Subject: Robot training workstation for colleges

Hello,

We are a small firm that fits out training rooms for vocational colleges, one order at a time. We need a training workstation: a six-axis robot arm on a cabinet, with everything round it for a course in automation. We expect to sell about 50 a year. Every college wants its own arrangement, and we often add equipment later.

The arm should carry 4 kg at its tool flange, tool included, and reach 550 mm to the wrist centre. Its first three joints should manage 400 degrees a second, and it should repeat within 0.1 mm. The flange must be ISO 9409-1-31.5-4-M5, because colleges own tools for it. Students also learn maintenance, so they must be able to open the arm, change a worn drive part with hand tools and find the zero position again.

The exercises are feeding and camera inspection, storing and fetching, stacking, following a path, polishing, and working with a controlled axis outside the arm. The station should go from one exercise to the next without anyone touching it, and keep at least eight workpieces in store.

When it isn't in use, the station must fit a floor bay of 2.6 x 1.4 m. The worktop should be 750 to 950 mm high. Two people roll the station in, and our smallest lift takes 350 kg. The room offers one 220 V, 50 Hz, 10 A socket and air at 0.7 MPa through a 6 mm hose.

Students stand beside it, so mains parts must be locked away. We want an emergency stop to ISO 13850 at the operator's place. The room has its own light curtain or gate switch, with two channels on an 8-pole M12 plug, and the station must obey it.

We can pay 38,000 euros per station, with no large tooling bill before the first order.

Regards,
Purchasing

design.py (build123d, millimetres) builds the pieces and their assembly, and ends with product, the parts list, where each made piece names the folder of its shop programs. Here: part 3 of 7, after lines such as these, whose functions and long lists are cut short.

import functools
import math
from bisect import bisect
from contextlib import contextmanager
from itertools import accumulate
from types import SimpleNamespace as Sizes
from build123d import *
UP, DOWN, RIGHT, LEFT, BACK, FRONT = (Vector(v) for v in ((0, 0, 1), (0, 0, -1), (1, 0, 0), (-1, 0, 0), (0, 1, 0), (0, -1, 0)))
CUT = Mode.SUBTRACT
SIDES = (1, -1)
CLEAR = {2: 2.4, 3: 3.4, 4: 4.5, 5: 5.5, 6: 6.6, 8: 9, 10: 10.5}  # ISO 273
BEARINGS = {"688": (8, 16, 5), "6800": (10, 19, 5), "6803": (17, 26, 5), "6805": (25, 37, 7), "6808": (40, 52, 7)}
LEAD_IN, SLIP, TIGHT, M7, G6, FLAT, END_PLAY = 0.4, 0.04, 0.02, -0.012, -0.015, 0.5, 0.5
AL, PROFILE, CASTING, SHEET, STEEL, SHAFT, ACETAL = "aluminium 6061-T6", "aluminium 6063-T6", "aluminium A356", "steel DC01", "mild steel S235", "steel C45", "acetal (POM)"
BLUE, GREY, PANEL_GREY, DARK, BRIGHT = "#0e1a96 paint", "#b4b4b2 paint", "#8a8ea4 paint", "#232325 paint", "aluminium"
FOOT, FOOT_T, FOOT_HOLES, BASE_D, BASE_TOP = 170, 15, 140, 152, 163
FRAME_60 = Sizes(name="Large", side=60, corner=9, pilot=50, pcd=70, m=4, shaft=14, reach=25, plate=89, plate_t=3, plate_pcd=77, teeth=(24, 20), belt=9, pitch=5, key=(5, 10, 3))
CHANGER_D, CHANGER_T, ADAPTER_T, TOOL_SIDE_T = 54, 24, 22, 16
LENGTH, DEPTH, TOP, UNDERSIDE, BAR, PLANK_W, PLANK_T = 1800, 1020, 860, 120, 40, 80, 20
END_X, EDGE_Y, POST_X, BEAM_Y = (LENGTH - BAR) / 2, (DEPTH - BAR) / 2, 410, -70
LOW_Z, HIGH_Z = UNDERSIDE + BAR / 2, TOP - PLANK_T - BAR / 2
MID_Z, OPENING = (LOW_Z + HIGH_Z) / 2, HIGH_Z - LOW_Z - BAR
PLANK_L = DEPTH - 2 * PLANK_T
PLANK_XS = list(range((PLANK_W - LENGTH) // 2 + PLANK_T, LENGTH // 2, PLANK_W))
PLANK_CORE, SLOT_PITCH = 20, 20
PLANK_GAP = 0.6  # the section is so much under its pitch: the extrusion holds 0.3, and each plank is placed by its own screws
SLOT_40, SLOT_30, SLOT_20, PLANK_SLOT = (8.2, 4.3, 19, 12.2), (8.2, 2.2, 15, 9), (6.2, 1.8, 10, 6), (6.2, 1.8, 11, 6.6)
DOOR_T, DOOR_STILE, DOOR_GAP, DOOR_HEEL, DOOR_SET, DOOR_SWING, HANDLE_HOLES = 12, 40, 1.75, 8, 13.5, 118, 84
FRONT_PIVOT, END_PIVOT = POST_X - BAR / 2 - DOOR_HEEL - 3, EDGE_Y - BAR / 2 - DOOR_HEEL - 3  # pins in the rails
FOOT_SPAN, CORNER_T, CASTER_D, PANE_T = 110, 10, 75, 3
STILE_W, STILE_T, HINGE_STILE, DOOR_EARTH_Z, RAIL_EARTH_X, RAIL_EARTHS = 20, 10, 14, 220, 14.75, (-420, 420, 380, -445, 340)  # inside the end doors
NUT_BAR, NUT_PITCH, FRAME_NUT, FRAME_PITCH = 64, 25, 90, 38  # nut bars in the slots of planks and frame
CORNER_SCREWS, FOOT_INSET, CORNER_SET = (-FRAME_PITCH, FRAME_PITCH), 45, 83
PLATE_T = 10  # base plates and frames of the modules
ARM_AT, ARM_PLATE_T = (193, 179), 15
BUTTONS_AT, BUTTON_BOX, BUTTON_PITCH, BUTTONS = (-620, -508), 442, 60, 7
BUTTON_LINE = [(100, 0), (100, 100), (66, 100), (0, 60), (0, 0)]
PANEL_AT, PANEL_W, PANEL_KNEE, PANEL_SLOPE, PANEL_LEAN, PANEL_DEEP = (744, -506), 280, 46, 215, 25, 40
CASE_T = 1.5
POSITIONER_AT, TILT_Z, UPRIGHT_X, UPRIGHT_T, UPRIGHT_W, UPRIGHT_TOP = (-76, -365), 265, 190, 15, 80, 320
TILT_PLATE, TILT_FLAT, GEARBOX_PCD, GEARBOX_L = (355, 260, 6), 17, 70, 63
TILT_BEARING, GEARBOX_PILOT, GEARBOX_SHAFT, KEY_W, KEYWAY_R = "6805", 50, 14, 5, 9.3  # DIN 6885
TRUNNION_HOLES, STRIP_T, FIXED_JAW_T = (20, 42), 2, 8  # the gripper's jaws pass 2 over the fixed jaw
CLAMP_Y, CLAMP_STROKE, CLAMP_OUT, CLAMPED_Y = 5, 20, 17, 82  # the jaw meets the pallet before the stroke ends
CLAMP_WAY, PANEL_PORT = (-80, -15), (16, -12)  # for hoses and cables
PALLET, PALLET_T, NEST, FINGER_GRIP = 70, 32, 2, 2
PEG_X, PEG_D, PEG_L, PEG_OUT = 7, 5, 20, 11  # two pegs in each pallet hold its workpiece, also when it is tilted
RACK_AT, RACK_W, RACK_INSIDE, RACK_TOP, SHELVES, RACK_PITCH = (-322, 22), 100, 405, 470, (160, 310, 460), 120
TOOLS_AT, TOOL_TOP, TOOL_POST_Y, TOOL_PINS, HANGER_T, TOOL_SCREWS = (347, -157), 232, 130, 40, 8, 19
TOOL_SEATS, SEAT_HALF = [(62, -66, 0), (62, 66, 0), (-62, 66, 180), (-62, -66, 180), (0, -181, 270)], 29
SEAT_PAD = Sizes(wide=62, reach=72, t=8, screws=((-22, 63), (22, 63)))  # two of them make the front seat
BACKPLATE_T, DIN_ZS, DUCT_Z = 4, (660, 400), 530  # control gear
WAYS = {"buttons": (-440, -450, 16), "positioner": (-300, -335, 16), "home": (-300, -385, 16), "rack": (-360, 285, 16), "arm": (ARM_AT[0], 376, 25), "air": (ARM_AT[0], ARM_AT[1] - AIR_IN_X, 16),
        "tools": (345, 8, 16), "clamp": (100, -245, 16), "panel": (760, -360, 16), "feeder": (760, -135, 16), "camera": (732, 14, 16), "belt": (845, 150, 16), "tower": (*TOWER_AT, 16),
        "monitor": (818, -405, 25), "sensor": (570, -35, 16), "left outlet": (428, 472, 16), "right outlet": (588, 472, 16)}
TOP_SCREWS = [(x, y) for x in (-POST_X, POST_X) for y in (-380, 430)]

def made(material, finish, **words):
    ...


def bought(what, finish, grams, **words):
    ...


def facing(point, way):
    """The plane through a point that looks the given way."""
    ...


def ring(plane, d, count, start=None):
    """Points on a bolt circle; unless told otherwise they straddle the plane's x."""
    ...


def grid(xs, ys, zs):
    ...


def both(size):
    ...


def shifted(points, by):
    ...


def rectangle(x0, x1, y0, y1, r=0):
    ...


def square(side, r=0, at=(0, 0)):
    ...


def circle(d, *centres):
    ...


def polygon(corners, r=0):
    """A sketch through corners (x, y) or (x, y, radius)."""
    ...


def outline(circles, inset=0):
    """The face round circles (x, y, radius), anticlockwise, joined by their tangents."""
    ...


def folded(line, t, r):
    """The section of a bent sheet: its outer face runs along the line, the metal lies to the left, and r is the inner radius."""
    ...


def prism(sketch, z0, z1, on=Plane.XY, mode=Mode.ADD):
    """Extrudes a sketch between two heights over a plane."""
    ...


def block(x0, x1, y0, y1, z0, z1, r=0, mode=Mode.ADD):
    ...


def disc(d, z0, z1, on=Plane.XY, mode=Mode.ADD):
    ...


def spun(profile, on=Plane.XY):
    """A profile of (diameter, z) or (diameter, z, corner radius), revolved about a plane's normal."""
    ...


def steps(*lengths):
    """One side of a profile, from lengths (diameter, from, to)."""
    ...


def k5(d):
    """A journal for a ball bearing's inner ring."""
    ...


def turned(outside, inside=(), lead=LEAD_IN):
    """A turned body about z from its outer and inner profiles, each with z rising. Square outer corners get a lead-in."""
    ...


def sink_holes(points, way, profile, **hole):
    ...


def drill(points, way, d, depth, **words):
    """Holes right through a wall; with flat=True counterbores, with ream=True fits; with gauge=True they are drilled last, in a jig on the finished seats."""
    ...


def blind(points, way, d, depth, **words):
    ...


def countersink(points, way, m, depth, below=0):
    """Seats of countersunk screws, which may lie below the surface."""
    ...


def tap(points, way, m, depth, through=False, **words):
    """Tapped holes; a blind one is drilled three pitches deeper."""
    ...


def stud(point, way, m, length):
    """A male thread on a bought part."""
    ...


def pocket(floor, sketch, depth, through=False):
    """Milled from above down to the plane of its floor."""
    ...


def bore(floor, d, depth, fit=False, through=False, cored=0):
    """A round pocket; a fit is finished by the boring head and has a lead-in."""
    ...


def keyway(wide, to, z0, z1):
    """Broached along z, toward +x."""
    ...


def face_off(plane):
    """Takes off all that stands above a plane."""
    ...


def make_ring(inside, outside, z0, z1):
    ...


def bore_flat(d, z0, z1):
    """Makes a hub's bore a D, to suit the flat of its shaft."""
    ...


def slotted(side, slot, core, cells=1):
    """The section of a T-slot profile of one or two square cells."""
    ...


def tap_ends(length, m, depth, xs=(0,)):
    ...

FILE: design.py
def plank(under=None):
    """An 80 x 20 table profile along z, its slots toward +y, with the holes of the plank that lies under that x."""
    mouth, lip, inside, deep = PLANK_SLOT
    top = PLANK_T / 2
    with BuildPart() as part:
        with BuildSketch(Plane.XY.offset(-PLANK_L / 2)) as profile:
            Rectangle(PLANK_W - PLANK_GAP, PLANK_T)
            chamfer(profile.vertices().group_by(Axis.Y)[-1], 1.5)
            with GridLocations(SLOT_PITCH, 0, 4, 1):
                add(rectangle(*both(mouth / 2), top - deep, top + 1), mode=CUT)
                add(rectangle(*both(inside / 2), top - deep, top - lip), mode=CUT)
                add(rectangle(*both(inside / 2), 2 - top, top - deep - 2), mode=CUT)
            add(circle(4.2, (-PLANK_CORE, 0), (PLANK_CORE, 0)), mode=CUT)
            Rectangle(5, PLANK_T - 4, mode=CUT)
        extrude(amount=PLANK_L)
        tap_ends(PLANK_L, 5, 14, both(PLANK_CORE))
        if under is not None:
            middle = min(PLANK_XS, key=lambda x: abs(x - under))
            bolts = [(ARM_AT[0] + x, ARM_AT[1] + y, CLEAR[8]) for x in both(FOOT_HOLES / 2) for y in both(FOOT_HOLES / 2)]
            for x, y, d in [*WAYS.values(), *bolts]:
                if abs(x - middle) < PLANK_W / 2:
                    drill([(middle - x, top, y)], FRONT, d, PLANK_T)
            screws = [(middle - x, top, y) for x, y in TOP_SCREWS if abs(x - middle) < PLANK_W / 2]
            blind(screws, FRONT, 11.2, deep + 3)  # the head goes down to the bottom wall
            drill(screws, FRONT, CLEAR[6], PLANK_T)
    return part.part


PLANK_FINISH = "#58585a paint"
DRILLED_PLANKS = {"Button plank": WAYS["buttons"][0], "Rack plank": WAYS["rack"][0], "Positioner plank": WAYS["positioner"][0], "Left arm plank": ARM_AT[0] - FOOT_HOLES / 2, "Arm cable plank": WAYS["arm"][0],
                  "Right arm plank": ARM_AT[0] + FOOT_HOLES / 2, "Tool plank": WAYS["tools"][0], "Fixing plank": POST_X, "Conveyor plank": WAYS["feeder"][0], "Tower plank": WAYS["tower"][0], "Outlet plank": WAYS["right outlet"][0]}


@made(PROFILE, PLANK_FINISH)
def make_plank():
    return plank()


@made(PROFILE, PLANK_FINISH)
def make_button_plank():
    return plank(DRILLED_PLANKS["Button plank"])


@made(PROFILE, PLANK_FINISH)
def make_rack_plank():
    return plank(DRILLED_PLANKS["Rack plank"])


@made(PROFILE, PLANK_FINISH)
def make_positioner_plank():
    return plank(DRILLED_PLANKS["Positioner plank"])


@made(PROFILE, PLANK_FINISH)
def make_left_arm_plank():
    return plank(DRILLED_PLANKS["Left arm plank"])


@made(PROFILE, PLANK_FINISH)
def make_arm_cable_plank():
    return plank(DRILLED_PLANKS["Arm cable plank"])


@made(PROFILE, PLANK_FINISH)
def make_right_arm_plank():
    return plank(DRILLED_PLANKS["Right arm plank"])


@made(PROFILE, PLANK_FINISH)
def make_tool_plank():
    return plank(DRILLED_PLANKS["Tool plank"])


@made(PROFILE, PLANK_FINISH)
def make_fixing_plank():
    return plank(DRILLED_PLANKS["Fixing plank"])


@made(PROFILE, PLANK_FINISH)
def make_conveyor_plank():
    return plank(DRILLED_PLANKS["Conveyor plank"])


@made(PROFILE, PLANK_FINISH)
def make_tower_plank():
    return plank(DRILLED_PLANKS["Tower plank"])


@made(PROFILE, PLANK_FINISH)
def make_outlet_plank():
    return plank(DRILLED_PLANKS["Outlet plank"])


def make_grommet(d):
    """Lines a hole through a plank, from below"""
    with BuildPart() as grommet:
        turned(steps((d + 3, -PLANK_T - 2, -PLANK_T), (d + 0.5, -PLANK_T, 0)), steps((d - 3, -PLANK_T - 2, 0)))
    return grommet.part


@bought("push-in cable outlet 16 with cap, for further modules", "grey plastic", 20, material="rubber")
def make_spare_outlet():
    with BuildPart() as outlet:
        turned(steps((WAYS["left outlet"][2] + 0.5, -PLANK_T, 0), (40, 0, 24)), steps((11, -PLANK_T, 18), (30, 18, 24)), lead=1)
    return outlet.part


def slot_nut(m, wide, long, t, holes=(0,)):
    with BuildPart() as nut:
        block(*both(wide / 2), *both(long / 2), -t, 0, min(wide, long) / 2 - 1)
        tap(grid([0], holes, [0]), DOWN, m, t, through=True)
    return nut.part


@bought("nut bar for slot 6, 64 long, three M6 at 25", "zinc steel", 18)
def make_table_nut():
    """It spreads a screw's pull along the plank's thin lips"""
    return slot_nut(6, 10.4, NUT_BAR, 4.2, (-NUT_PITCH, 0, NUT_PITCH))


@bought("sliding T-nut M8, slot 8", "zinc steel", 9)
def make_beam_nut():
    return slot_nut(8, 13, 22, 6)


@bought("nut bar for slot 8, 90 long, three M6 at 38", "zinc steel", 42)
def make_frame_nut():
    return slot_nut(6, 15, FRAME_NUT, 4.5, (-FRAME_PITCH, 0, FRAME_PITCH))


@bought("hammer nut M6, slot 8", "zinc steel", 3)
def make_hammer_nut():
    return slot_nut(6, 15, 7.9, 4.5)


PANEL_T, PANEL_FOLD, PANEL_LAP = 1.5, 8, SLOT_40[3] - 0.3
DROPPED_IN = -0.3, 5.6  # lap and lip of a wide panel, which goes down the slots and hooks behind their mouths
INLETS = {"Mains gland": (680, 230), "Air inlet": (458, 230), "Pendant socket": (560, 230), "Guard socket": (510, 230)}  # in the right rear panel
SWITCH_AT, SWITCH_BOX, SWITCH_SCREWS = Vector(700, EDGE_Y + PANEL_FOLD / 2, 700), (80, 120, 60), both(45)
# A filter fan blows in under the backplate, along the floor to computer and controller; the air leaves over the backplate through slots. 275 W warm the bay by 8 K
FAN_AT, FAN, FAN_T, FAN_D, FAN_SCREWS, FILTER_T = Vector(765, SWITCH_AT.Y, 225), 120, 25, 114, grid(both(52.5), both(52.5), [0]), 10
VENT_XS, VENT_Z, VENT = [*range(448, 650, 8), *range(752, 845, 8)], 764, (60, 4)


def panel(opening, lap_above=PANEL_LAP, lip=PANEL_FOLD / 2, holes=(), vents=()):
    """A sheet whose folded edges fill the posts' slots; it stands on the floor of the rail's slot."""
    half, fold = opening / 2 + PANEL_LAP, PANEL_FOLD / 2
    with BuildPart() as part:
        prism(folded([(-half, lip), (-half, -fold), (half, -fold), (half, lip)], PANEL_T, 1), -OPENING / 2 - SLOT_40[3], OPENING / 2 + lap_above)
        for side in SIDES:
            block(side * (opening / 2 - 1), side * opening, -BAR, BAR, -OPENING, 0.5 - OPENING / 2, mode=CUT)  # clears the joint under the post
        for x, z, d in holes:
            drill([(x, -fold, z)], BACK, d, PANEL_T)
        if vents:
            with BuildSketch(Plane.XZ):
                with Locations(*vents):
                    SlotOverall(*VENT, rotation=90)
            extrude(amount=fold, mode=CUT)
    return part.part


@made(SHEET, PANEL_GREY)
def make_side_panel():
    return panel(END_X - POST_X - BAR)


@made(SHEET, PANEL_GREY)
def make_inlet_panel():
    holes = [*((x, z, 20.5) for x, z in INLETS.values()), *((SWITCH_AT.X, SWITCH_AT.Z + up, CLEAR[4]) for up in SWITCH_SCREWS)]
    holes += [(FAN_AT.X, FAN_AT.Z, FAN_D), *((FAN_AT.X + x, FAN_AT.Z + z, CLEAR[4]) for x, z, _ in FAN_SCREWS)]
    middle = (END_X + POST_X) / 2
    return panel(END_X - POST_X - BAR, holes=[(middle - x, z - MID_Z, d) for x, z, d in holes], vents=[(middle - x, VENT_Z - MID_Z) for x in VENT_XS])


@made(SHEET, PANEL_GREY)
def make_rear_panel():
    return panel(2 * POST_X - BAR, *DROPPED_IN)


@made(SHEET, PANEL_GREY)
def make_end_panel():
    return panel(DEPTH - 2 * BAR, *DROPPED_IN)


FLOOR_T, FLOOR_FINISH = 8, "#e6cfb4 paint"
FLOOR_Z = LOW_Z + FLOOR_T / 2 - 0.1


PARTITION_X, PARTITION_T, CABLE_GAP = POST_X - BAR / 2, 1.5, 26
# Its screws in the post, the top rail and the bottom rail: places, the way out of the bar, the way of its slot
PARTITION_SCREWS = [(grid([PARTITION_X], [BEAM_Y], (480, 750)), LEFT, UP), (grid([PARTITION_X], [-440], [HIGH_Z]), LEFT, BACK), (grid([POST_X], both(420), [LOW_Z + BAR / 2]), UP, BACK)]


@made("galvanised steel DX51D", "zinc steel")
def make_partition():
    """It shuts the mains bay off from the clear doors, and cables pass over its rear half"""
    x, foot = PARTITION_X - PARTITION_T, LOW_Z + BAR / 2
    with BuildPart() as sheet:
        prism(folded([(x, HIGH_Z + 14), (x, foot), (POST_X + 14, foot)], PARTITION_T, PARTITION_T), *both(EDGE_Y - BAR / 2 - 1), Plane.XZ)
        prism(rectangle(BEAM_Y + BAR, DEPTH, HIGH_Z - BAR / 2 - CABLE_GAP, TOP, 6), x, PARTITION_X, Plane.YZ, CUT)
        block(x, POST_X + BAR, BEAM_Y - BAR / 2 - 1, BEAM_Y + BAR / 2 + 1, foot, foot + 6, mode=CUT)
        for points, out, _ in PARTITION_SCREWS:
            drill(points, out, CLEAR[6], PARTITION_T)
    return sheet.part


def floor_board(between_x, between_y):
    with BuildPart() as board:
        block(*both((between_x - BAR) / 2 + SLOT_40[3] - 0.4), *both((between_y - BAR) / 2 + SLOT_40[3] - 0.4), -FLOOR_T, 0, 2)
    return board.part


@made("MDF", FLOOR_FINISH)
def make_side_floor():
    return floor_board(END_X - POST_X, 2 * EDGE_Y)


@made("MDF", FLOOR_FINISH)
def make_front_floor():
    return floor_board(2 * POST_X, EDGE_Y + BEAM_Y)


@made("MDF", FLOOR_FINISH)
def make_rear_floor():
    return floor_board(2 * POST_X, EDGE_Y - BEAM_Y)


DOOR_HALF = OPENING / 2 - DOOR_GAP


def door_field(pivot, border, r=0):
    """A door seen from outside, less a border; its pins stand on the z axis."""
    return rectangle(border - DOOR_HEEL, pivot - 1 - border, *both(DOOR_HALF - border), r)


def handle_points(pivot, y):
    return grid([pivot - 1 - DOOR_STILE / 2], [y], both(HANDLE_HOLES / 2))


@made("acrylic", "clear")
def make_clear_door_frame():
    with BuildPart() as frame:
        prism(door_field(FRONT_PIVOT, 0), *both(DOOR_T / 2), Plane.XZ)
        prism(door_field(FRONT_PIVOT, DOOR_STILE, 2), *both(DOOR_T / 2), Plane.XZ, CUT)
        drill(handle_points(FRONT_PIVOT, -DOOR_T / 2), BACK, CLEAR[4], DOOR_T)
        for side in SIDES:
            blind([(0, 0, side * DOOR_HALF)], DOWN * side, 6.2, 11)
    return frame.part


@made("acrylic", "clear")
def make_clear_door_pane():
    with BuildPart() as pane:
        prism(door_field(FRONT_PIVOT, DOOR_STILE - 8), -DOOR_T / 2, -DOOR_T / 2 - PANE_T, Plane.XZ)
    return pane.part


LOCK_L = DOOR_T / 2 + DOOR_SET - SLOT_40[0] / 2


def lock_place(side):
    """Near a door's top, where the cam turns into the rail's slot"""
    return Plane((END_PIVOT - 62, -DOOR_T / 2, side * (DOOR_HALF - 18)), UP * side, FRONT)


def end_door_frame(side):
    half = DOOR_T / 2
    with BuildPart() as frame:
        prism(folded([(half, DOOR_HALF), (-half, DOOR_HALF), (-half, -DOOR_HALF), (half, -DOOR_HALF)], CASE_T, 1), -DOOR_HEEL, END_PIVOT - 1, Plane.YZ)
        prism(door_field(END_PIVOT, DOOR_STILE, 2), *both(half), Plane.XZ, CUT)
        drill(handle_points(END_PIVOT, -half), BACK, CLEAR[4], CASE_T)
        drill([lock_place(side).origin], BACK, 16.2, CASE_T)
        for end in SIDES:
            drill([(0, 0, end * DOOR_HALF)], DOWN * end, 6.2, 2 * CASE_T)
    return frame.part


@made(SHEET, PANEL_GREY)
def make_end_door_frame():
    return end_door_frame(1)


@made(SHEET, PANEL_GREY)
def make_far_end_door_frame():
    return end_door_frame(-1)


LOCK = "quarter-turn cam lock M16 with key and detent"


@bought(LOCK, "chrome", 22)
def make_lock_barrel():
    with BuildPart() as barrel:
        disc(22, 0, 3)
        stud((0, 0, 0), DOWN, 16, LOCK_L)
        add(spun([(0, -LOCK_L), *steps((10.1, -LOCK_L, 1), (13.1, 1, 3)), (0, 3)]), mode=CUT)
        block(-1, 9, -1, 9, -LOCK_L, 2.5 - LOCK_L, mode=CUT)
    return barrel.part


@bought(LOCK, "chrome", 10)
def make_lock_core():
    with BuildPart() as core:
        add(spun([(0, -LOCK_L - 0.1), *steps((10, -LOCK_L - 0.1, 1.05), (13, 1.05, 3)), (0, 3)]))
        prism(square(7), -LOCK_L - 2.4, -LOCK_L)
        block(-3.5, 3.5, -0.6, 0.6, -4, 3, mode=CUT)
        tap([(0, 0, -LOCK_L - 2.4)], UP, 4, 9, through=True)
    return core.part


@bought(LOCK, "zinc steel", 7)
def make_lock_cam():
    with BuildPart() as cam:
        block(-7, 26, -6, 6, -LOCK_L - 2.6, -LOCK_L - 0.1, 4)
        block(5.2, 7.5, -1, 1, -LOCK_L - 1, 2 - LOCK_L)
        prism(square(7), -LOCK_L - 3, -LOCK_L, mode=CUT)
    return cam.part


@made(SHEET, PANEL_GREY)
def make_end_door_infill():
    with BuildPart() as infill:
        prism(door_field(END_PIVOT, DOOR_STILE - 7), DOOR_T / 2 - CASE_T, DOOR_T / 2 - CASE_T - PANEL_T, Plane.XZ)
    return infill.part


@made(STEEL, PANEL_GREY)
def make_end_door_stile():
    with BuildPart() as stile:
        block(*both(STILE_W / 2), *both(STILE_T / 2), *both(DOOR_HALF - 3))
        drill(grid([0], [STILE_T / 2], both(HANDLE_HOLES / 2)), FRONT, CLEAR[4], STILE_T)
        tap(grid([0], [STILE_T / 2], both(DOOR_EARTH_Z)), FRONT, 4, STILE_T, through=True)
    return stile.part


@bought("bar handle 100, two M4", "chrome", 60)
def make_door_handle():
    with BuildPart() as handle:
        prism(rectangle(-22, 0, -50, 50), -8, 8, Plane.YZ)
        fillet(handle.edges().filter_by(Axis.X).group_by(Axis.Y)[0], 5)
        prism(rectangle(-16, 6, -35, 35, 4), -8, 8, Plane.YZ, CUT)
        tap(grid([0], [0], both(HANDLE_HOLES / 2)), FRONT, 4, 12, through=True)
    return handle.part


@bought("double magnetic door catch, 2 x 40 N", "black plastic", 30)
def make_door_catch():
    with BuildPart() as catch:
        block(-32, 32, -7, 9, -14, 0, 1)
        drill([(0, 0, 0)], DOWN, 7.2, 14)
        drill([(0, 0, -14)], UP, 11.5, 5, flat=True)
    return catch.part


@bought("self-adhesive strike plate for a magnetic catch", "zinc steel", 2)
def make_strike_plate():
    with BuildPart() as strike:
        block(-10, 10, 0, 1, -5, 5)
    return strike.part

@made(STEEL, DARK)
def make_corner_plate():
    with BuildPart() as plate:
        block(*both(FOOT_SPAN / 2 + 24), *both(FOOT_INSET + 9), -CORNER_T, 0, 6)
        tap(grid(both(FOOT_SPAN / 2), [0], [-CORNER_T]), UP, 12, CORNER_T, through=True)
        drill(grid(CORNER_SCREWS, both(FOOT_INSET), [-CORNER_T]), UP, CLEAR[6], CORNER_T)
    return plate.part


STANDING = UNDERSIDE - CORNER_T


@bought("levelling foot M12, pad 55", "zinc steel", 260)
def make_levelling_foot():
    with BuildPart() as foot:
        turned([(55, 0), (55, 14), (44, 22), (20, 26), (20, 40)], lead=1)
        stud((0, 0, 40), UP, 12, UNDERSIDE - 32)
    return foot.part


@bought("swivel caster 75 with M12 stem, 150 kg", "zinc steel", 500)
def make_caster_fork():
    with BuildPart() as fork:
        prism(polygon([(-24, STANDING - 14), (14, 25, 8), (40, 25, 8), (24, STANDING - 14)]), -20, 20, Plane.XZ)
        block(-40, 70, -16, 16, 0, STANDING - 20, mode=CUT)
        disc(54, STANDING - 16, STANDING)
        prism(circle(10, (25, CASTER_D / 2)), -28, 28, Plane.XZ)
        stud((0, 0, STANDING), UP, 12, CORNER_T + 4)
    return fork.part


@bought("swivel caster 75 with M12 stem, 150 kg", "light grey plastic", 160)
def make_caster_wheel():
    with BuildPart() as wheel:
        add(spun([(10, -15), (CASTER_D, -15, 5), (CASTER_D, 15, 5), (10, 15)], facing((25, 0, CASTER_D / 2), BACK)))
    return wheel.part


# ---------------------------------------------------------------- Control gear in the right bay
BACKPLATE_SCREWS = [(x, z) for x in (POST_X, END_X) for z in (310, 750)]
DIN_FROM, DIN_TO, DIN_SCREWS, DIN_T, EARTH_X, EARTH_ZS = 425, 865, (433, 857), 7.5, 840, (450, 305)
# Name: what it is, finish, grams, rail, place along it, width, height, depth
GEAR = {"Leakage breaker": ("2-pole RCBO 230 V 10 A 30 mA, isolating, with DIN clip", "white plastic", 220, 1, 780, 36, 85, 70),
        "Terminal row": ("finger-safe mains distribution terminal block 4 mm2 with DIN clip", "grey plastic", 150, 1, 680, 80, 60, 45),
        "Fuse block": ("24 V distribution terminal block with eight fused branches of 1 to 5 A and DIN clip", "#3c6e50 plastic", 110, 1, 616, 46, 60, 45),
        "Power supply": ("power supply 230 V to 24 V 10 A with filter and DIN clip", BRIGHT, 1000, 1, 560, 60, 125, 115),
        "Servo drive": ("servo amplifier 230 V 200 W with STO and DIN clip", "dark grey plastic", 900, 0, 560, 55, 140, 130),
        "Air regulator": ("filter regulator 0.6 MPa with shut-off valve and DIN clip", "light grey plastic", 350, 1, INLETS["Air inlet"][0], 40, 110, 50),
        "Dump valve": ("soft-start and exhaust solenoid valve 3/2 24 V 2 W, venting when dead, with silencer, pressure switch 0.45 MPa and DIN clip", BRIGHT, 300, 1, 508, 40, 90, 50),
        "Safety relay": ("safety relay 24 V with two-channel stop and guard inputs, monitored reset, five 6 A contacts, with DIN clip", "yellow plastic", 200, 0, 780, 45, 100, 110),
        "Logic controller": ("PLC 24 V, 24 in, 24 out in two groups, outputs and sensor supply limited to 0.5 A, with DIN clip", "dark grey plastic", 550, 0, 680, 150, 100, 75),
        "Network switch": ("6-port PoE Ethernet switch 24 V with DIN clip", "#3a5f8a plastic", 250, 0, 828, 45, 100, 80),
        "Valve manifold": ("3 solenoid valves 5/2 24 V (two bistable) with a through port and DIN clip", BRIGHT, 650, 0, 480, 80, 70, 60)}


@made("galvanised steel DX51D", "zinc steel")
def make_backplate():
    with BuildPart() as plate:
        prism(rectangle(POST_X - 15, END_X + 4, 290, 770, 4), -BACKPLATE_T, 0, Plane.XZ)
        prism(rectangle(VENT_XS[0] - 8, VENT_XS[-1] + 8, VENT_Z - VENT[0] / 2, TOP, 6), -BACKPLATE_T, 0, Plane.XZ, CUT)  # the air's way to the slots
        drill([(x, 0, z) for x, z in BACKPLATE_SCREWS[:2]], BACK, CLEAR[6], BACKPLATE_T)
        for x, z in BACKPLATE_SCREWS[2:]:  # open slots, so that the edge clears the door's heel
            prism(outline([(x, z, CLEAR[6] / 2), (x + BAR, z, CLEAR[6] / 2)]), -BACKPLATE_T, 0, Plane.XZ, CUT)
        tap([*grid(DIN_SCREWS, [0], [*DIN_ZS, DUCT_Z]), *grid([EARTH_X], [0], EARTH_ZS)], BACK, 4, BACKPLATE_T, through=True)
    return plate.part


@bought("top-hat rail 35 x 7.5 EN 60715, 440 long", "zinc steel", 150)
def make_mounting_rail():
    half = [(0, 13.5), (1 - DIN_T, 13.5), (1 - DIN_T, 17.5), (-DIN_T, 17.5), (-DIN_T, 12.5), (-1, 12.5)]
    with BuildPart() as rail:
        prism(polygon(half + [(y, -z) for y, z in half[::-1]]), DIN_FROM, DIN_TO, Plane.YZ)
        drill(grid(DIN_SCREWS, [0], [0]), FRONT, CLEAR[4], 1)
    return rail.part


DUCT = "slotted wiring duct 40 x 60, 440 long, with clip-on lid"


@bought(DUCT, "grey plastic", 50)
def make_duct_lid():
    with BuildPart() as lid:
        block(DIN_FROM, DIN_TO, -61.5, -55, -21.5, 21.5)
        block(DIN_FROM, DIN_TO, -60, -55, -20, 20, mode=CUT)
    return lid.part


@bought(DUCT, "grey plastic", 190)
def make_duct():
    with BuildPart() as duct:
        block(DIN_FROM, DIN_TO, -60, 0, -20, 20)
        block(DIN_FROM, DIN_TO, -60, -2, -18, 18, mode=CUT)
        with BuildSketch(Plane.XY.offset(-20)):
            with Locations(*((x, -38) for x in range(DIN_FROM + 15, DIN_TO - 10, 20))):
                Rectangle(12, 56)
            with Locations(*((GEAR[name][4], -38) for name in ("Terminal row", "Fuse block"))):
                Rectangle(40, 56)
        extrude(amount=40, mode=CUT)
        drill(grid(DIN_SCREWS, [0], [0]), FRONT, CLEAR[4], 2)
    return duct.part


def make_rail_device(wide, high, deep):
    with BuildPart() as device:
        block(*both(wide / 2), -0.75 * deep, -4, *both(high / 2))
        block(*both(wide / 2), -deep, -4, *both(0.32 * high))
        block(*both(wide / 2), -DIN_T, 1 - DIN_T, -17.5, 17.5, mode=CUT)
        block(*both(wide / 2), -DIN_T, 0, -16.8, 16.8, mode=CUT)
    return device.part


def plain_case(long, wide, high):
    with BuildPart() as case:
        block(*both(long / 2), *both(wide / 2), 0, high, 6)
    return case.part


CONTROLLER_AT, CONTROLLER, COMPUTER_AT, COMPUTER = ((END_X + POST_X) / 2, -260), (425, 280, 125), (740, 130), (180, 180, 60)


@bought("six-axis robot controller 230 V 1 kVA with servo amplifiers, brake outputs and safety inputs", "dark grey paint", 10500)
def make_robot_controller():
    return plain_case(*CONTROLLER)


@bought("small computer 230 V 90 W", "black paint", 1400)
def make_computer():
    return plain_case(*COMPUTER)


PENDANT, HOOK_XS, HOOK_Z, HOOK_T, HOOK_W = (300, 152, 50), (-820, -640, -250), 600, 3, 60  # two hooks on the rear rail carry the pendant, beyond the arm's reach, and the third its cable
HOOK_SCREWS = grid(both(FRAME_PITCH / 2), [DEPTH / 2], [HIGH_Z])
PENDANT_PLACE = Plane((sum(HOOK_XS[:2]) / 2, DEPTH / 2 + HOOK_T + 3, HOOK_Z + PENDANT[1] / 2), LEFT, BACK)


@bought("teach pendant with stop button, enabling switch and 5 m cable", "light grey plastic", 730)
def make_teach_pendant():
    face = PENDANT[2]
    with BuildPart() as pendant:
        add(plain_case(*PENDANT))
        block(-20, 95, -48, 48, face - 1, face, 2, CUT)
        add(spun([(0, 0), *steps((18, 0, 10), (30, 10, 18)), (0, 18)], Plane((124, 48, face))))
    return pendant.part


@made(STEEL, DARK)
def make_pendant_hook():
    back, front, floor = DEPTH / 2, DEPTH / 2 + PENDANT[2] + 2 * HOOK_T + 6, HOOK_Z - HOOK_T
    with BuildPart() as hook:
        prism(folded([(back, HIGH_Z + 14), (back, floor), (front, floor), (front, floor + 45)], HOOK_T, HOOK_T), *both(HOOK_W / 2), Plane.YZ)
        drill(HOOK_SCREWS, BACK, CLEAR[6], HOOK_T)
    return hook.part


@bought("enclosed main switch, 2-pole 230 V 20 A, IP65, padlockable, with a key lock on its lid, prewired through two cable glands", "yellow plastic", 280)
def make_main_switch():
    wide, high, deep = SWITCH_BOX
    with BuildPart() as switch:
        add(plain_case(wide, high, deep))
        disc(50, deep, deep + 8)
        block(-6, 6, -25, 25, deep + 8, deep + 26, 3)
        prism(circle(22, *((x, deep / 2) for x in both(20))), high / 2, high / 2 + 20, Plane.XZ)
        tap(grid([0], SWITCH_SCREWS, [0]), UP, 4, 8, through=True)
    return switch.part


@bought("weld stud M4 x 10, ISO 13918", "copper", 1.2, material=STEEL)
def make_earth_stud():
    with BuildPart() as post:
        disc(8, 0, 1)
        stud((0, 0, 1), UP, 4, 9)
    return post.part


def bulkhead(bore_d=0):
    with BuildPart() as gland:
        turned(steps((26, 0, 6), (22, 6, 24)), lead=1)
        stud((0, 0, 0), DOWN, 20, 9)
        if bore_d:
            disc(bore_d, -9, 24, mode=CUT)
    return gland.part


@bought("cable gland M20", "grey plastic", 12)
def make_mains_gland():
    return bulkhead(8.6)


@bought("bulkhead safety air coupling M20 for 6 tube, which vents the station when it is undone", "brass", 45)
def make_air_inlet():
    return bulkhead(5.5)


@bought("bulkhead socket M23, 12 poles, with M20 thread and lead", "nickel", 60)
def make_pendant_socket():
    return bulkhead()


@bought("bulkhead socket M12, 8 poles, with M20 thread and lead, for a light curtain, scanner or gate switch", "nickel", 40)
def make_guard_socket():
    return bulkhead()


def grille(z0, z1):
    """Slots 4 wide over a fan's opening."""
    with BuildSketch() as slots:
        with GridLocations(0, 5.5, 1, 20):
            Rectangle(FAN_D, 4)
        Circle(FAN_D / 2, mode=Mode.INTERSECT)
    prism(slots.sketch, z0, z1, mode=CUT)


@bought("fan 120 x 25, 24 V 5 W, 150 m3/h in free air, with finger guard, M4 inserts and lead", "black plastic", 190)
def make_cabinet_fan():
    with BuildPart() as fan:
        prism(square(FAN, 5), -FAN_T, 0)
        prism(circle(FAN_D) - circle(42), 2 - FAN_T, 0, mode=CUT)
        grille(-FAN_T, 2 - FAN_T)
        tap(FAN_SCREWS, DOWN, 4, 12, through=True)
    return fan.part


@bought("fan filter 120 with a washable mat behind a clip-on grille", "light grey plastic", 45)
def make_fan_filter():
    with BuildPart() as case:
        prism(square(FAN + 4, 6), 0, FILTER_T)
        disc(FAN_D, 0, FILTER_T - 2, mode=CUT)
        grille(FILTER_T - 2, FILTER_T)
        drill(FAN_SCREWS, UP, CLEAR[4], FILTER_T)
    return case.part


# ---------------------------------------------------------------- Button box and touch panel
def on_slots(at, xs, ys, z=PLATE_T):
    """Places for a module's table screws, in its own frame: each x goes to the nearest slot."""
    return grid([round((at[0] + x - SLOT_PITCH / 2) / SLOT_PITCH) * SLOT_PITCH + SLOT_PITCH / 2 - at[0] for x in xs], ys, [z])


BUTTON_SLOPE = Vector(0, *BUTTON_LINE[2]) - Vector(0, *BUTTON_LINE[3])
BUTTON_FACE = Plane(Vector(0, *BUTTON_LINE[3]) + BUTTON_SLOPE / 2, RIGHT, RIGHT.cross(BUTTON_SLOPE))
BUTTON_SPOTS = [BUTTON_FACE.from_local_coords((BUTTON_PITCH * (k - BUTTONS // 2), 0)) for k in range(BUTTONS)]
BUTTON_SCREWS = on_slots(BUTTONS_AT, both(BUTTON_BOX / 2 + 10), (30, 30 + 2 * NUT_PITCH), CASE_T)


@made(SHEET, GREY)
def make_button_box():
    with BuildPart() as box:
        prism(folded(BUTTON_LINE, CASE_T, CASE_T), *both(BUTTON_BOX / 2 - CASE_T), Plane.YZ)
        drill(BUTTON_SPOTS, -BUTTON_FACE.z_dir, 22.3, CASE_T)  # IEC 60947-5-1
    return box.part


def button_box_end(side):
    x = BUTTON_BOX / 2 - CASE_T
    with BuildPart() as end:
        prism(folded([(side * x, 110), (side * x, 0), (side * (x + 20), 0)][::side], CASE_T, CASE_T), 0, -BUTTON_LINE[0][0], Plane.XZ)
        prism(polygon([BUTTON_LINE[0], *((y, z, 2 * CASE_T) for y, z in BUTTON_LINE[1:-1]), BUTTON_LINE[-1]]), *both(BUTTON_BOX), Plane.YZ, Mode.INTERSECT)
        drill([point for point in BUTTON_SCREWS if point.X * side > 0], DOWN, CLEAR[6], CASE_T)
    return end.part


@made(SHEET, GREY)
def make_right_box_end():
    return button_box_end(1)


@made(SHEET, GREY)
def make_left_box_end():
    return button_box_end(-1)


def push_button():
    with BuildPart() as button:
        turned([(30, 0), (30, 5), (27, 7), (24, 7), (24, 11), (18, 13)], lead=0)
        stud((0, 0, 0), DOWN, 22, 12)
        disc(19, -36, -12)
    return button.part


@bought("push button 22 mm, 24 V, one NO contact", "white plastic", 30)
def make_push_button():
    return push_button()


@bought("latching stop button 22 mm, 24 V, two NC contacts", "#d0142c plastic", 35)
def make_stop_button():
    return push_button()


SCREEN = Plane((0, 0, PANEL_KNEE), RIGHT, FRONT.rotate(Axis.X, -PANEL_LEAN))
SCREEN_MID = SCREEN.shift_origin(SCREEN.from_local_coords((0, PANEL_SLOPE / 2 - 2)))
PANEL_BACK = PANEL_DEEP / math.cos(math.radians(PANEL_LEAN))
PANEL_SCREWS = on_slots(PANEL_AT, (-74, 66), [24], CASE_T)  # reached through the cut-out
VESA = grid(both(37.5), both(37.5), [0])  # VESA 75


def on_screen(up, out):
    """A place in the housing's side view, measured up the slope and out of it."""
    return tuple(SCREEN.from_local_coords((0, up, out)))[1:]


def round_top(half, top, r):
    with BuildSketch() as waste:
        add(rectangle(-half - 5, half + 5, top - r - 5, top + 20))
        add(rectangle(-half, half, 0, top, r), mode=CUT)
    prism(waste.sketch, 5, -PANEL_DEEP - 5, SCREEN, CUT)


@made(SHEET, GREY)
def make_panel_front():
    with BuildPart() as front:
        prism(folded([on_screen(PANEL_SLOPE + 5, 0), (0, PANEL_KNEE), (0, 0)], CASE_T, CASE_T), *both(PANEL_W / 2), Plane.YZ)
        round_top(PANEL_W / 2, PANEL_SLOPE, 20)
        prism(rectangle(-96, 96, -69, 69, 1), 1, -3, SCREEN_MID, CUT)  # cut-out of a 7-inch panel
    return front.part


@made(SHEET, GREY)
def make_panel_band():
    half, knee = PANEL_W / 2, PANEL_KNEE - CASE_T * math.tan(math.radians(PANEL_LEAN / 2))
    with BuildPart() as band:
        prism(folded([(half, -80), (half, PANEL_SLOPE), (-half, PANEL_SLOPE), (-half, -80)], CASE_T, 20 - CASE_T), 5, -80, SCREEN)
        side = [(CASE_T, 0), (PANEL_BACK, 0), (PANEL_BACK, PANEL_KNEE), on_screen(PANEL_SLOPE + 5, -PANEL_DEEP), on_screen(PANEL_SLOPE + 5, -CASE_T), (CASE_T, knee, 3)]
        prism(polygon(side), *both(PANEL_W), Plane.YZ, Mode.INTERSECT)
    return band.part


@made(SHEET, GREY)
def make_panel_back():
    with BuildPart() as back:
        prism(folded([on_screen(PANEL_SLOPE + 5, -PANEL_DEEP), (PANEL_BACK, PANEL_KNEE), (PANEL_BACK, 0)], CASE_T, CASE_T), *both(PANEL_W / 2), Plane.YZ)
        round_top(PANEL_W / 2, PANEL_SLOPE, 20)
        drill([SCREEN_MID.offset(-PANEL_DEEP).from_local_coords(point) for point in VESA], -SCREEN.z_dir, CLEAR[4], CASE_T)
        drill([SCREEN_MID.offset(-PANEL_DEEP).from_local_coords(PANEL_PORT)], -SCREEN.z_dir, 26, CASE_T)
    return back.part


@made(SHEET, GREY)
def make_panel_floor():
    with BuildPart() as floor:
        block(*both(PANEL_W / 2 - CASE_T), CASE_T, PANEL_BACK, 0, CASE_T)
        drill(PANEL_SCREWS, DOWN, CLEAR[6], CASE_T)
    return floor.part


@bought("7-inch touch panel, PoE 8 W", "#6e6e6c plastic", 650)
def make_touch_panel():
    with BuildPart() as case:
        block(-117, 117, -86, 86, 0, 5, 4)
        block(-107, 107, -76, 76, 5, 6, 2)
        block(-95, 95, -68, 68, -10, 0, 2)
        block(-60, 60, -45, 60, -PANEL_DEEP, -10, 2)
        block(-90, 90, -59, 59, 4, 6, mode=CUT)
        tap(shifted(VESA, DOWN * PANEL_DEEP), UP, 4, 9, through=True)
    return case.part


@bought("7-inch touch panel, PoE 8 W", "#d2d2cf plastic", 130)
def make_touch_glass():
    with BuildPart() as glass:
        block(-90, 90, -59, 59, 4, 6)
        block(-77, 77, -46, 46, 5.4, 6, mode=CUT)
    return glass.part


# ---------------------------------------------------------------- Sensors
def block_sensor(t, lens, way):
    with BuildPart() as sensor:
        block(-6, 26, -10, 10, 0, t, 2)
        drill([(0, 0, 0)], UP, CLEAR[3], t)
        disc(7, -1, 0, facing(lens, way), CUT)
    return sensor.part


@bought("photoelectric sensor 24 V PNP", "#8c8c8c plastic", 15)
def make_pallet_sensor():
    return block_sensor(12, (18, 0, 0), DOWN)


@bought("photoelectric tool sensor 24 V PNP, side view", "#8c1218 plastic", 20)
def make_tool_sensor():
    return block_sensor(14, (10, -10, 5), FRONT)


def barrel_sensor(high):
    with BuildPart() as sensor:
        block(-7, 9, -12, 12, 0, 3)
        prism(polygon([(-12, 0), (12, 0), (12, high + 12, 11), (-12, high + 12, 11)]), -10, -7, Plane.YZ)
        prism(circle(18, (0, high)), -38, -5, Plane.YZ)
        drill([(0, 0, 0)], UP, CLEAR[4], 3)
    return sensor.part


HIGH_BEAM, LOW_BEAM = 20, 9.5


@bought("M18 sensor 24 V PNP on its foot, with lead", "#8f8f3c plastic", 55)
def make_barrel_sensor():
    return barrel_sensor(HIGH_BEAM)


@bought("M18 sensor 24 V PNP on a low foot, with lead", "#8f8f3c plastic", 50)
def make_belt_sensor():
    return barrel_sensor(LOW_BEAM)


# ---------------------------------------------------------------- Positioner
POSITIONER_SCREWS = on_slots(POSITIONER_AT, (-194, 206), both(90))
ANGLE, ANGLE_T = 70, 8
ANGLE_FOOT, ANGLE_LEG = grid((30, 56), both(25), [ANGLE_T]), grid([ANGLE_T], both(25), (30, 56))
HOME_SENSOR_Z, CLAMP_SENSOR = TILT_Z + 18, (-88, CLAMPED_Y - 10)
POSITIONER = Sizes(name="Positioner", frame=FRAME_60, long=145, watts=200, grams=1500, ratio=50)
CLIP_Y, CLIP_ZS, CLIP_D, CLIP_REACH = 12, (85, 165), 11, 13  # clips of the motor's cables
CYLINDER_SCREWS, JAW_SCREWS = grid(both(19), (CLAMP_Y - 63, CLAMP_Y - 12), [0]), grid((-25, 0, 25), [CLAMPED_Y + PALLET / 2 + 6], [0])


@made(AL, BRIGHT)
def make_positioner_base():
    with BuildPart() as base:
        block(-UPRIGHT_X - UPRIGHT_T, UPRIGHT_X + 30, -100, 100, 0, PLATE_T, 3)
        for y in both(90):  # for further table screws
            prism(outline([(x, y, 5) for x in both(9)]), 0, PLATE_T, mode=CUT)
        drill(POSITIONER_SCREWS, DOWN, CLEAR[6], PLATE_T)
        tap([(side * (UPRIGHT_X - point.X), point.Y, PLATE_T) for side in SIDES for point in ANGLE_FOOT], DOWN, 6, PLATE_T, through=True)
    return base.part


@made(AL, BRIGHT)
def make_tie_strip():
    with BuildPart() as strip:
        block(*both(UPRIGHT_X), *both(UPRIGHT_W / 2), 0, STRIP_T)
        drill([(side * (UPRIGHT_X - point.X), point.Y, STRIP_T) for side in SIDES for point in ANGLE_FOOT], DOWN, CLEAR[6], STRIP_T)
    return strip.part


@made(AL, BRIGHT)
def make_foot_angle():
    with BuildPart() as angle:
        prism(polygon([(0, 0), (ANGLE, 0), (ANGLE, ANGLE_T), (ANGLE_T, ANGLE_T, 8), (ANGLE_T, ANGLE), (0, ANGLE)]), *both(UPRIGHT_W / 2))
        drill([(x, z, y) for x, y, z in ANGLE_FOOT], FRONT, CLEAR[6], ANGLE_T)
        drill([(x, z, y) for x, y, z in ANGLE_LEG], LEFT, CLEAR[6], ANGLE_T)
    return angle.part


def upright(driven):
    """Lies with its inner face on z = 0, the tilt axis at the origin and x upward."""
    _, outside, width = BEARINGS[TILT_BEARING]
    low, high, half = PLATE_T - TILT_Z, UPRIGHT_TOP - TILT_Z, UPRIGHT_W / 2
    with BuildPart() as part:
        prism(polygon([(low, -half), (high, -half, 8), (high, half, 8), (low, half)]), -UPRIGHT_T, 0)
        disc(outside - 4, -UPRIGHT_T, 0, mode=CUT)
        bore(Plane.XY.offset(-width), outside + M7, width, fit=True, cored=outside - 4)
        tap([(low + STRIP_T + point.Z, point.Y, 0) for point in ANGLE_LEG], DOWN, 6, UPRIGHT_T, through=True)
        if driven:
            bore(facing((0, 0, 3.5 - UPRIGHT_T), DOWN), GEARBOX_PILOT, 3.5, fit=True, cored=outside - 4)
            drill(ring(Plane.XY, GEARBOX_PCD, 4), DOWN, CLEAR[5], UPRIGHT_T)
            tap([(HOME_SENSOR_Z - TILT_Z, half, -UPRIGHT_T / 2)], FRONT, 4, 9)
            tap([(z - TILT_Z, -CLIP_Y, -UPRIGHT_T) for z in CLIP_ZS], UP, 4, 8)
    return part.part


@made(AL, BRIGHT)
def make_drive_upright():
    return upright(True)


@made(AL, BRIGHT)
def make_tail_upright():
    return upright(False)


def tilt_trunnion(driven):
    journal, _, width = BEARINGS[TILT_BEARING]
    long = 52
    with BuildPart() as part:
        turned(steps((k5(journal), -width, 0), (journal + 3, 0, 3), (44, 3, long)), steps((GEARBOX_SHAFT, -width, long)) if driven else ())
        face_off(facing((-TILT_FLAT, 0, 0), LEFT))
        tap(grid([-TILT_FLAT], [0], TRUNNION_HOLES), RIGHT, 5, 11, through=driven)
        if driven:
            keyway(KEY_W, KEYWAY_R, -width, long)
    return part.part


@made(SHAFT, "blackened steel")
def make_drive_trunnion():
    return tilt_trunnion(True)


@made(SHAFT, "blackened steel")
def make_tail_trunnion():
    return tilt_trunnion(False)


TILT_SCREWS = grid([side * (UPRIGHT_X - x) for side in SIDES for x in TRUNNION_HOLES], [0], [0])


@made(AL, BRIGHT)
def make_tilting_plate():
    long, wide, t = TILT_PLATE
    with BuildPart() as plate:
        block(*both(long / 2), *both(wide / 2), -t, 0, 2)
        drill([CLAMP_WAY], DOWN, 20, t)
        countersink(TILT_SCREWS, DOWN, 5, t)
        tap(CYLINDER_SCREWS, DOWN, 5, t, through=True)
        tap([*JAW_SCREWS, (*CLAMP_SENSOR, 0)], DOWN, 4, t, through=True)
    return plate.part


@bought("cushioned steel P-clip 11, for M4", "zinc steel", 6)
def make_cable_clip():
    centre = (CLIP_REACH, CLIP_D / 2 + 1.5)
    with BuildPart() as clip:
        block(-6, 6, -6, CLIP_REACH, 0, 2)
        prism(circle(CLIP_D + 3, centre), -6, 6, Plane.YZ)
        prism(circle(CLIP_D, centre), -6, 6, Plane.YZ, CUT)
        drill([(0, 0, 0)], UP, CLEAR[4], 2)
    return clip.part


GEARBOX = "planetary gearbox 60, 50:1, keyed shaft 14, with motor adapter"


@bought(GEARBOX, "#77778c paint", 900)
def make_gearbox_case():
    with BuildPart() as case:
        prism(square(60, 4), -18, 0)
        disc(56, 6 - GEARBOX_L, -18)
        prism(square(64, 4), -GEARBOX_L, 6 - GEARBOX_L)
        disc(GEARBOX_PILOT - TIGHT, 0, 3)
        add(spun([(0, 3), *steps((GEARBOX_SHAFT + 0.1, 3, -4), (40.1, -4, 6 - GEARBOX_L), (24.1, 6 - GEARBOX_L, 2.5 - GEARBOX_L), (FRAME_60.pilot, 2.5 - GEARBOX_L, -GEARBOX_L)), (0, -GEARBOX_L)]), mode=CUT)
        tap(ring(Plane.XY, GEARBOX_PCD, 4), DOWN, 5, 12, through=True)
        drill(ring(Plane.XY.offset(-GEARBOX_L), FRAME_60.pcd, 4), UP, CLEAR[4], 6)
    return case.part


@bought(GEARBOX, "steel", 250)
def make_gearbox_output():
    with BuildPart() as output:
        turned(steps((40, -30, -4.1), (GEARBOX_SHAFT, -4.1, 35)))
        prism(rectangle(8, 33, *both(KEY_W / 2), 2.4), 0, KEYWAY_R - 0.3, facing((0, 0, 0), RIGHT))
    return output.part


@bought(GEARBOX, "steel", 150)
def make_gearbox_input():
    with BuildPart() as sun:
        turned(steps((24, 3 - GEARBOX_L, 6.1 - GEARBOX_L), (38, 6.1 - GEARBOX_L, -30.1)), steps((FRAME_60.shaft, 3 - GEARBOX_L, -30.1)))
        bore_flat(FRAME_60.shaft, 6 - GEARBOX_L, -31)
    return sun.part


CLAMP_CYLINDER = "guided air cylinder, bore 25, stroke 20, double-acting, with a 30 N spring that keeps it out when vented"


@bought(CLAMP_CYLINDER, "#e4e4e4 paint", 600)
def make_clamp_cylinder():
    """Its front face is y = 0."""
    with BuildPart() as case:
        block(-46.5, 46.5, -75, 0, 0, 42)
        for x in (-8, 8, -33, 33):
            block(x - 3, x + 3, -75, 0, 38, 42, mode=CUT)  # switch grooves
        prism(circle(16.1, (-32, 21), (32, 21)), 0, 75, Plane.XZ, CUT)
        prism(circle(12.1, (0, 21)), 0, 12, Plane.XZ, CUT)
        prism(circle(25, (0, 21)), 11.5, 22 + CLAMP_STROKE, Plane.XZ, CUT)
        prism(circle(26, (0, 21)), 72, 75, Plane.XZ, CUT)
        drill(shifted(CYLINDER_SCREWS, Vector(0, -CLAMP_Y, 42)), DOWN, 9.5, 7.5, flat=True)
        drill(shifted(CYLINDER_SCREWS, FRONT * CLAMP_Y), UP, CLEAR[5], 42)
    return case.part


@bought(CLAMP_CYLINDER, "steel", 350)
def make_clamp_ram():
    piston = 12 + CLAMP_STROKE - CLAMP_OUT
    with BuildPart() as ram:
        block(-45, 45, CLAMP_OUT + 1, CLAMP_OUT + 10, 4, 38)
        prism(circle(16, (-32, 21), (32, 21)), -CLAMP_OUT - 1, 72 - CLAMP_OUT, Plane.XZ)
        prism(circle(12, (0, 21)), -CLAMP_OUT - 1, piston, Plane.XZ)
        prism(circle(24.9, (0, 21)), piston, piston + 10, Plane.XZ)
        tap(grid(both(16), [CLAMP_OUT + 10], [14]), FRONT, 5, 9, through=True)
    return ram.part


JAW_T = CLAMPED_Y - PALLET / 2 - CLAMP_Y - CLAMP_OUT - 10


@made(AL, BRIGHT)
def make_moving_jaw():
    with BuildPart() as jaw:
        prism(rectangle(*both(PALLET / 2), 2, 26, 2), -JAW_T, 0, Plane.XZ)
        countersink(grid(both(16), [JAW_T], [14]), FRONT, 5, JAW_T)
    return jaw.part


@made(AL, BRIGHT)
def make_fixed_jaw():
    with BuildPart() as jaw:
        block(*both(PALLET / 2), -6, 6, 0, FIXED_JAW_T, 1)
        countersink([(point.X, 0, FIXED_JAW_T) for point in JAW_SCREWS], DOWN, 4, FIXED_JAW_T)
    return jaw.part


# ---------------------------------------------------------------- Storage rack, pallets and workpieces
RACK_PLACES, SHELF_SCREWS, PEGS = (-RACK_PITCH, 0, RACK_PITCH), (-40, 0, 40), grid(both(PEG_X), [0], [0])
SHELF_BORDER = (44, 186, 4, 1)  # a groove round the pallets: how far out and along, width, depth
RACK_SCREWS = on_slots(RACK_AT, both(30), both(150))


@made(AL, BRIGHT)
def make_rack_side():
    with BuildPart() as side:
        prism(polygon([(-RACK_W / 2, 0), (RACK_W / 2, 0), (RACK_W / 2, RACK_TOP, 4), (-RACK_W / 2, RACK_TOP, 4)]), 0, PLATE_T, Plane.XZ)
        countersink(grid(SHELF_SCREWS, [-PLATE_T], [z - PLATE_T / 2 for z in (PLATE_T, *SHELVES)]), BACK, 4, PLATE_T)
    return side.part


def shelf_plate():
    block(*both(RACK_W / 2), *both(RACK_INSIDE / 2), -PLATE_T, 0)
    for side in SIDES:
        tap(grid(SHELF_SCREWS, [side * RACK_INSIDE / 2], [-PLATE_T / 2]), FRONT * side, 4, 12)


@made(AL, BRIGHT)
def make_shelf():
    with BuildPart() as shelf:
        shelf_plate()
        for y in RACK_PLACES:
            pocket(Plane.XY.offset(-NEST), square(PALLET + 1, 5.2, (0, y)), NEST)
        x, y, wide, deep = SHELF_BORDER
        for groove in (rectangle(x - wide, x, -y, y, 1.7), *(rectangle(-x, x, side * (y - wide), side * y, 1.7) for side in SIDES)):
            pocket(Plane.XY.offset(-deep), groove, deep)
        tap(grid([-RACK_W / 2], RACK_PLACES, [-PLATE_T / 2]), RIGHT, 3, 10)
    return shelf.part


@made(AL, BRIGHT)
def make_rack_foot():
    with BuildPart() as foot:
        shelf_plate()
        drill(shifted(RACK_SCREWS, DOWN * PLATE_T), DOWN, CLEAR[6], PLATE_T)
    return foot.part


@made(AL, BRIGHT)
def make_pallet():
    with BuildPart() as pallet:
        prism(square(PALLET, 5), 0, PALLET_T)
        blind([point for point in grid((-26, 0, 26), (-26, 0, 26), [PALLET_T]) if point.X or point.Y], DOWN, PEG_D, 8)  # for the pegs of larger work
        blind(shifted(PEGS, UP * PALLET_T), DOWN, PEG_D, PEG_L - PEG_OUT)
        for side in SIDES:
            pocket(facing((0, side * (PALLET / 2 - FINGER_GRIP), PALLET_T / 2), BACK * side), rectangle(-14, 14, -6, 6, 3.2), FINGER_GRIP)
    return pallet.part


def peg_holes(way):
    d, mouth, deep = PEG_D + 0.2, PEG_D + 2, PEG_OUT + 0.5
    sink_holes(PEGS, way, [(mouth, 0), (d, (mouth - d) / 2), (d, deep), (0, deep + 0.3 * d)], d=d, depth=deep, sunk=mouth, through=False)


def bar_piece(corners_, long):
    with BuildPart() as piece:
        prism(polygon(corners_), *both(long / 2))
        peg_holes(BACK)
    return piece.part


@made(AL, BRIGHT)
def make_tall_block():
    return bar_piece([(-15, 0), (15, 0), (15, 50), (-15, 50)], 55)


@made(AL, BRIGHT)
def make_flat_block():
    return bar_piece([(-12.5, 0), (12.5, 0), (12.5, 15), (-12.5, 15)], 55)


@made(AL, BRIGHT)
def make_small_block():
    return bar_piece([(-12.5, 0), (12.5, 0), (12.5, 45), (-12.5, 45)], 25)


WEDGE = [(-25, 0), (25, 0), (25, 25), (-10, 60), (-25, 60)]


@made(AL, BRIGHT)
def make_wedge_block():
    with BuildPart() as wedge:
        add(bar_piece(WEDGE, 55))
        blind([(Vector(WEDGE[2]) + Vector(WEDGE[3])) / 2], Vector(-1, -1).normalized(), 24, 8)
    return wedge.part


@made(AL, BRIGHT)
def make_sleeve():
    with BuildPart() as sleeve:
        turned(steps((48, 0, 22), (44, 22, 42)), lead=1)
        bore(Plane.XY.offset(16), 28, 26)
        peg_holes(UP)
    return sleeve.part


@made(AL, BRIGHT)
def make_round_block():
    with BuildPart() as piece:
        add(make_ring(0, 30, 0, 40))
        peg_holes(UP)
    return piece.part


# ---------------------------------------------------------------- Tool rack and tools
TOOL_BASE_SCREWS = on_slots(TOOLS_AT, (-57, 43), both(95))
TOOL_POST_SCREWS = grid(both(15), both(TOOL_POST_Y), [0])
# Each sensor looks at one seat; its plug points down through the plate
TOOL_SENSORS = [Location((0, y, 0), (0, 0, turn)) * Pos(-10, 0) for y, turn in ((-107, 0), (-80, 90), (-45, 270), (45, 90), (88, 270))]
SENSOR_PLUG = Vector(18, 0)
TOOL_POST = TOOL_TOP - 2 * PLATE_T


def seat_place(seat):
    x, y, turn = seat
    return Location((x, y, 0), (0, 0, turn))


@made(AL, "#86b4ac paint")
def make_tool_rack_base():
    with BuildPart() as base:
        block(-72, 72, -150, 150, 0, PLATE_T, 3)
        for y in both(95):  # notches for further table screws
            prism(outline([(x, y, 5) for x in (63, 80)]), 0, PLATE_T, mode=CUT)
        drill(TOOL_BASE_SCREWS, DOWN, CLEAR[6], PLATE_T)
        countersink(TOOL_POST_SCREWS, UP, 8, PLATE_T)
    return base.part


@made(PROFILE, DARK)
def make_tool_rack_post():
    with BuildPart() as post:
        prism(slotted(30, SLOT_30, 6.8, 2), *both(TOOL_POST / 2))
        prism(rectangle(-5, 5, -12, 12, 1), *both(TOOL_POST / 2), mode=CUT)
        tap_ends(TOOL_POST, 8, 18, both(15))
    return post.part


TOOL_PIN_SPOTS = [(seat_place(seat) * Pos(0, y)).position for seat in TOOL_SEATS[:-1] for y in both(TOOL_PINS)]
SEAT_PADS = [seat_place(TOOL_SEATS[-1]) * Rot(0, 0, turn) for turn in (0, 180)]


@made(AL, "#b48c88 paint")
def make_tool_rack_plate():
    nose, front = SEAT_PAD.reach, TOOL_SEATS[-1][1] - SEAT_PAD.wide / 2
    with BuildPart() as plate:
        prism(polygon([(92, -150), (92, 150), (-92, 150), (-92, -150), (-nose, -150), (-nose, front), (nose, front), (nose, -150)], 4), -PLATE_T, 0)
        for seat in TOOL_SEATS:
            prism(seat_place(seat) * rectangle(-SEAT_HALF, 60, *both(SEAT_HALF), 10), -PLATE_T, 0, mode=CUT)
        tap([(pad * Pos(*point)).position for pad in SEAT_PADS for point in SEAT_PAD.screws], DOWN, 4, PLATE_T, through=True)
        countersink(TOOL_POST_SCREWS, DOWN, 8, PLATE_T)
        drill(TOOL_PIN_SPOTS, DOWN, 6, PLATE_T, ream=True)
        tap([place.position for place in TOOL_SENSORS], DOWN, 3, PLATE_T, through=True)
        drill([(place * Pos(SENSOR_PLUG)).position for place in TOOL_SENSORS], DOWN, 13, PLATE_T)
    return plate.part


@made(AL, "#bcc4dc paint")
def make_seat_pad():
    with BuildPart() as pad:
        block(*both(SEAT_PAD.wide / 2), SEAT_HALF, SEAT_PAD.reach, 0, SEAT_PAD.t, 3)
        drill(SEAT_PAD.screws, UP, CLEAR[4], SEAT_PAD.t)
        drill([(0, TOOL_PINS)], UP, 6, SEAT_PAD.t, ream=True)
    return pad.part


TOOL_HOLES = grid([0], both(TOOL_SCREWS), [0])


@made(AL, "#bcc4dc paint")
def make_tool_hanger():
    with BuildPart() as hanger:
        block(*both(CHANGER_D / 2 + 2), *both(TOOL_PINS + 12), 0, HANGER_T, 4)
        drill(grid([0], both(TOOL_PINS), [0]), UP, 6.4, HANGER_T)
        drill(TOOL_HOLES, UP, CLEAR[4], HANGER_T)
    return hanger.part
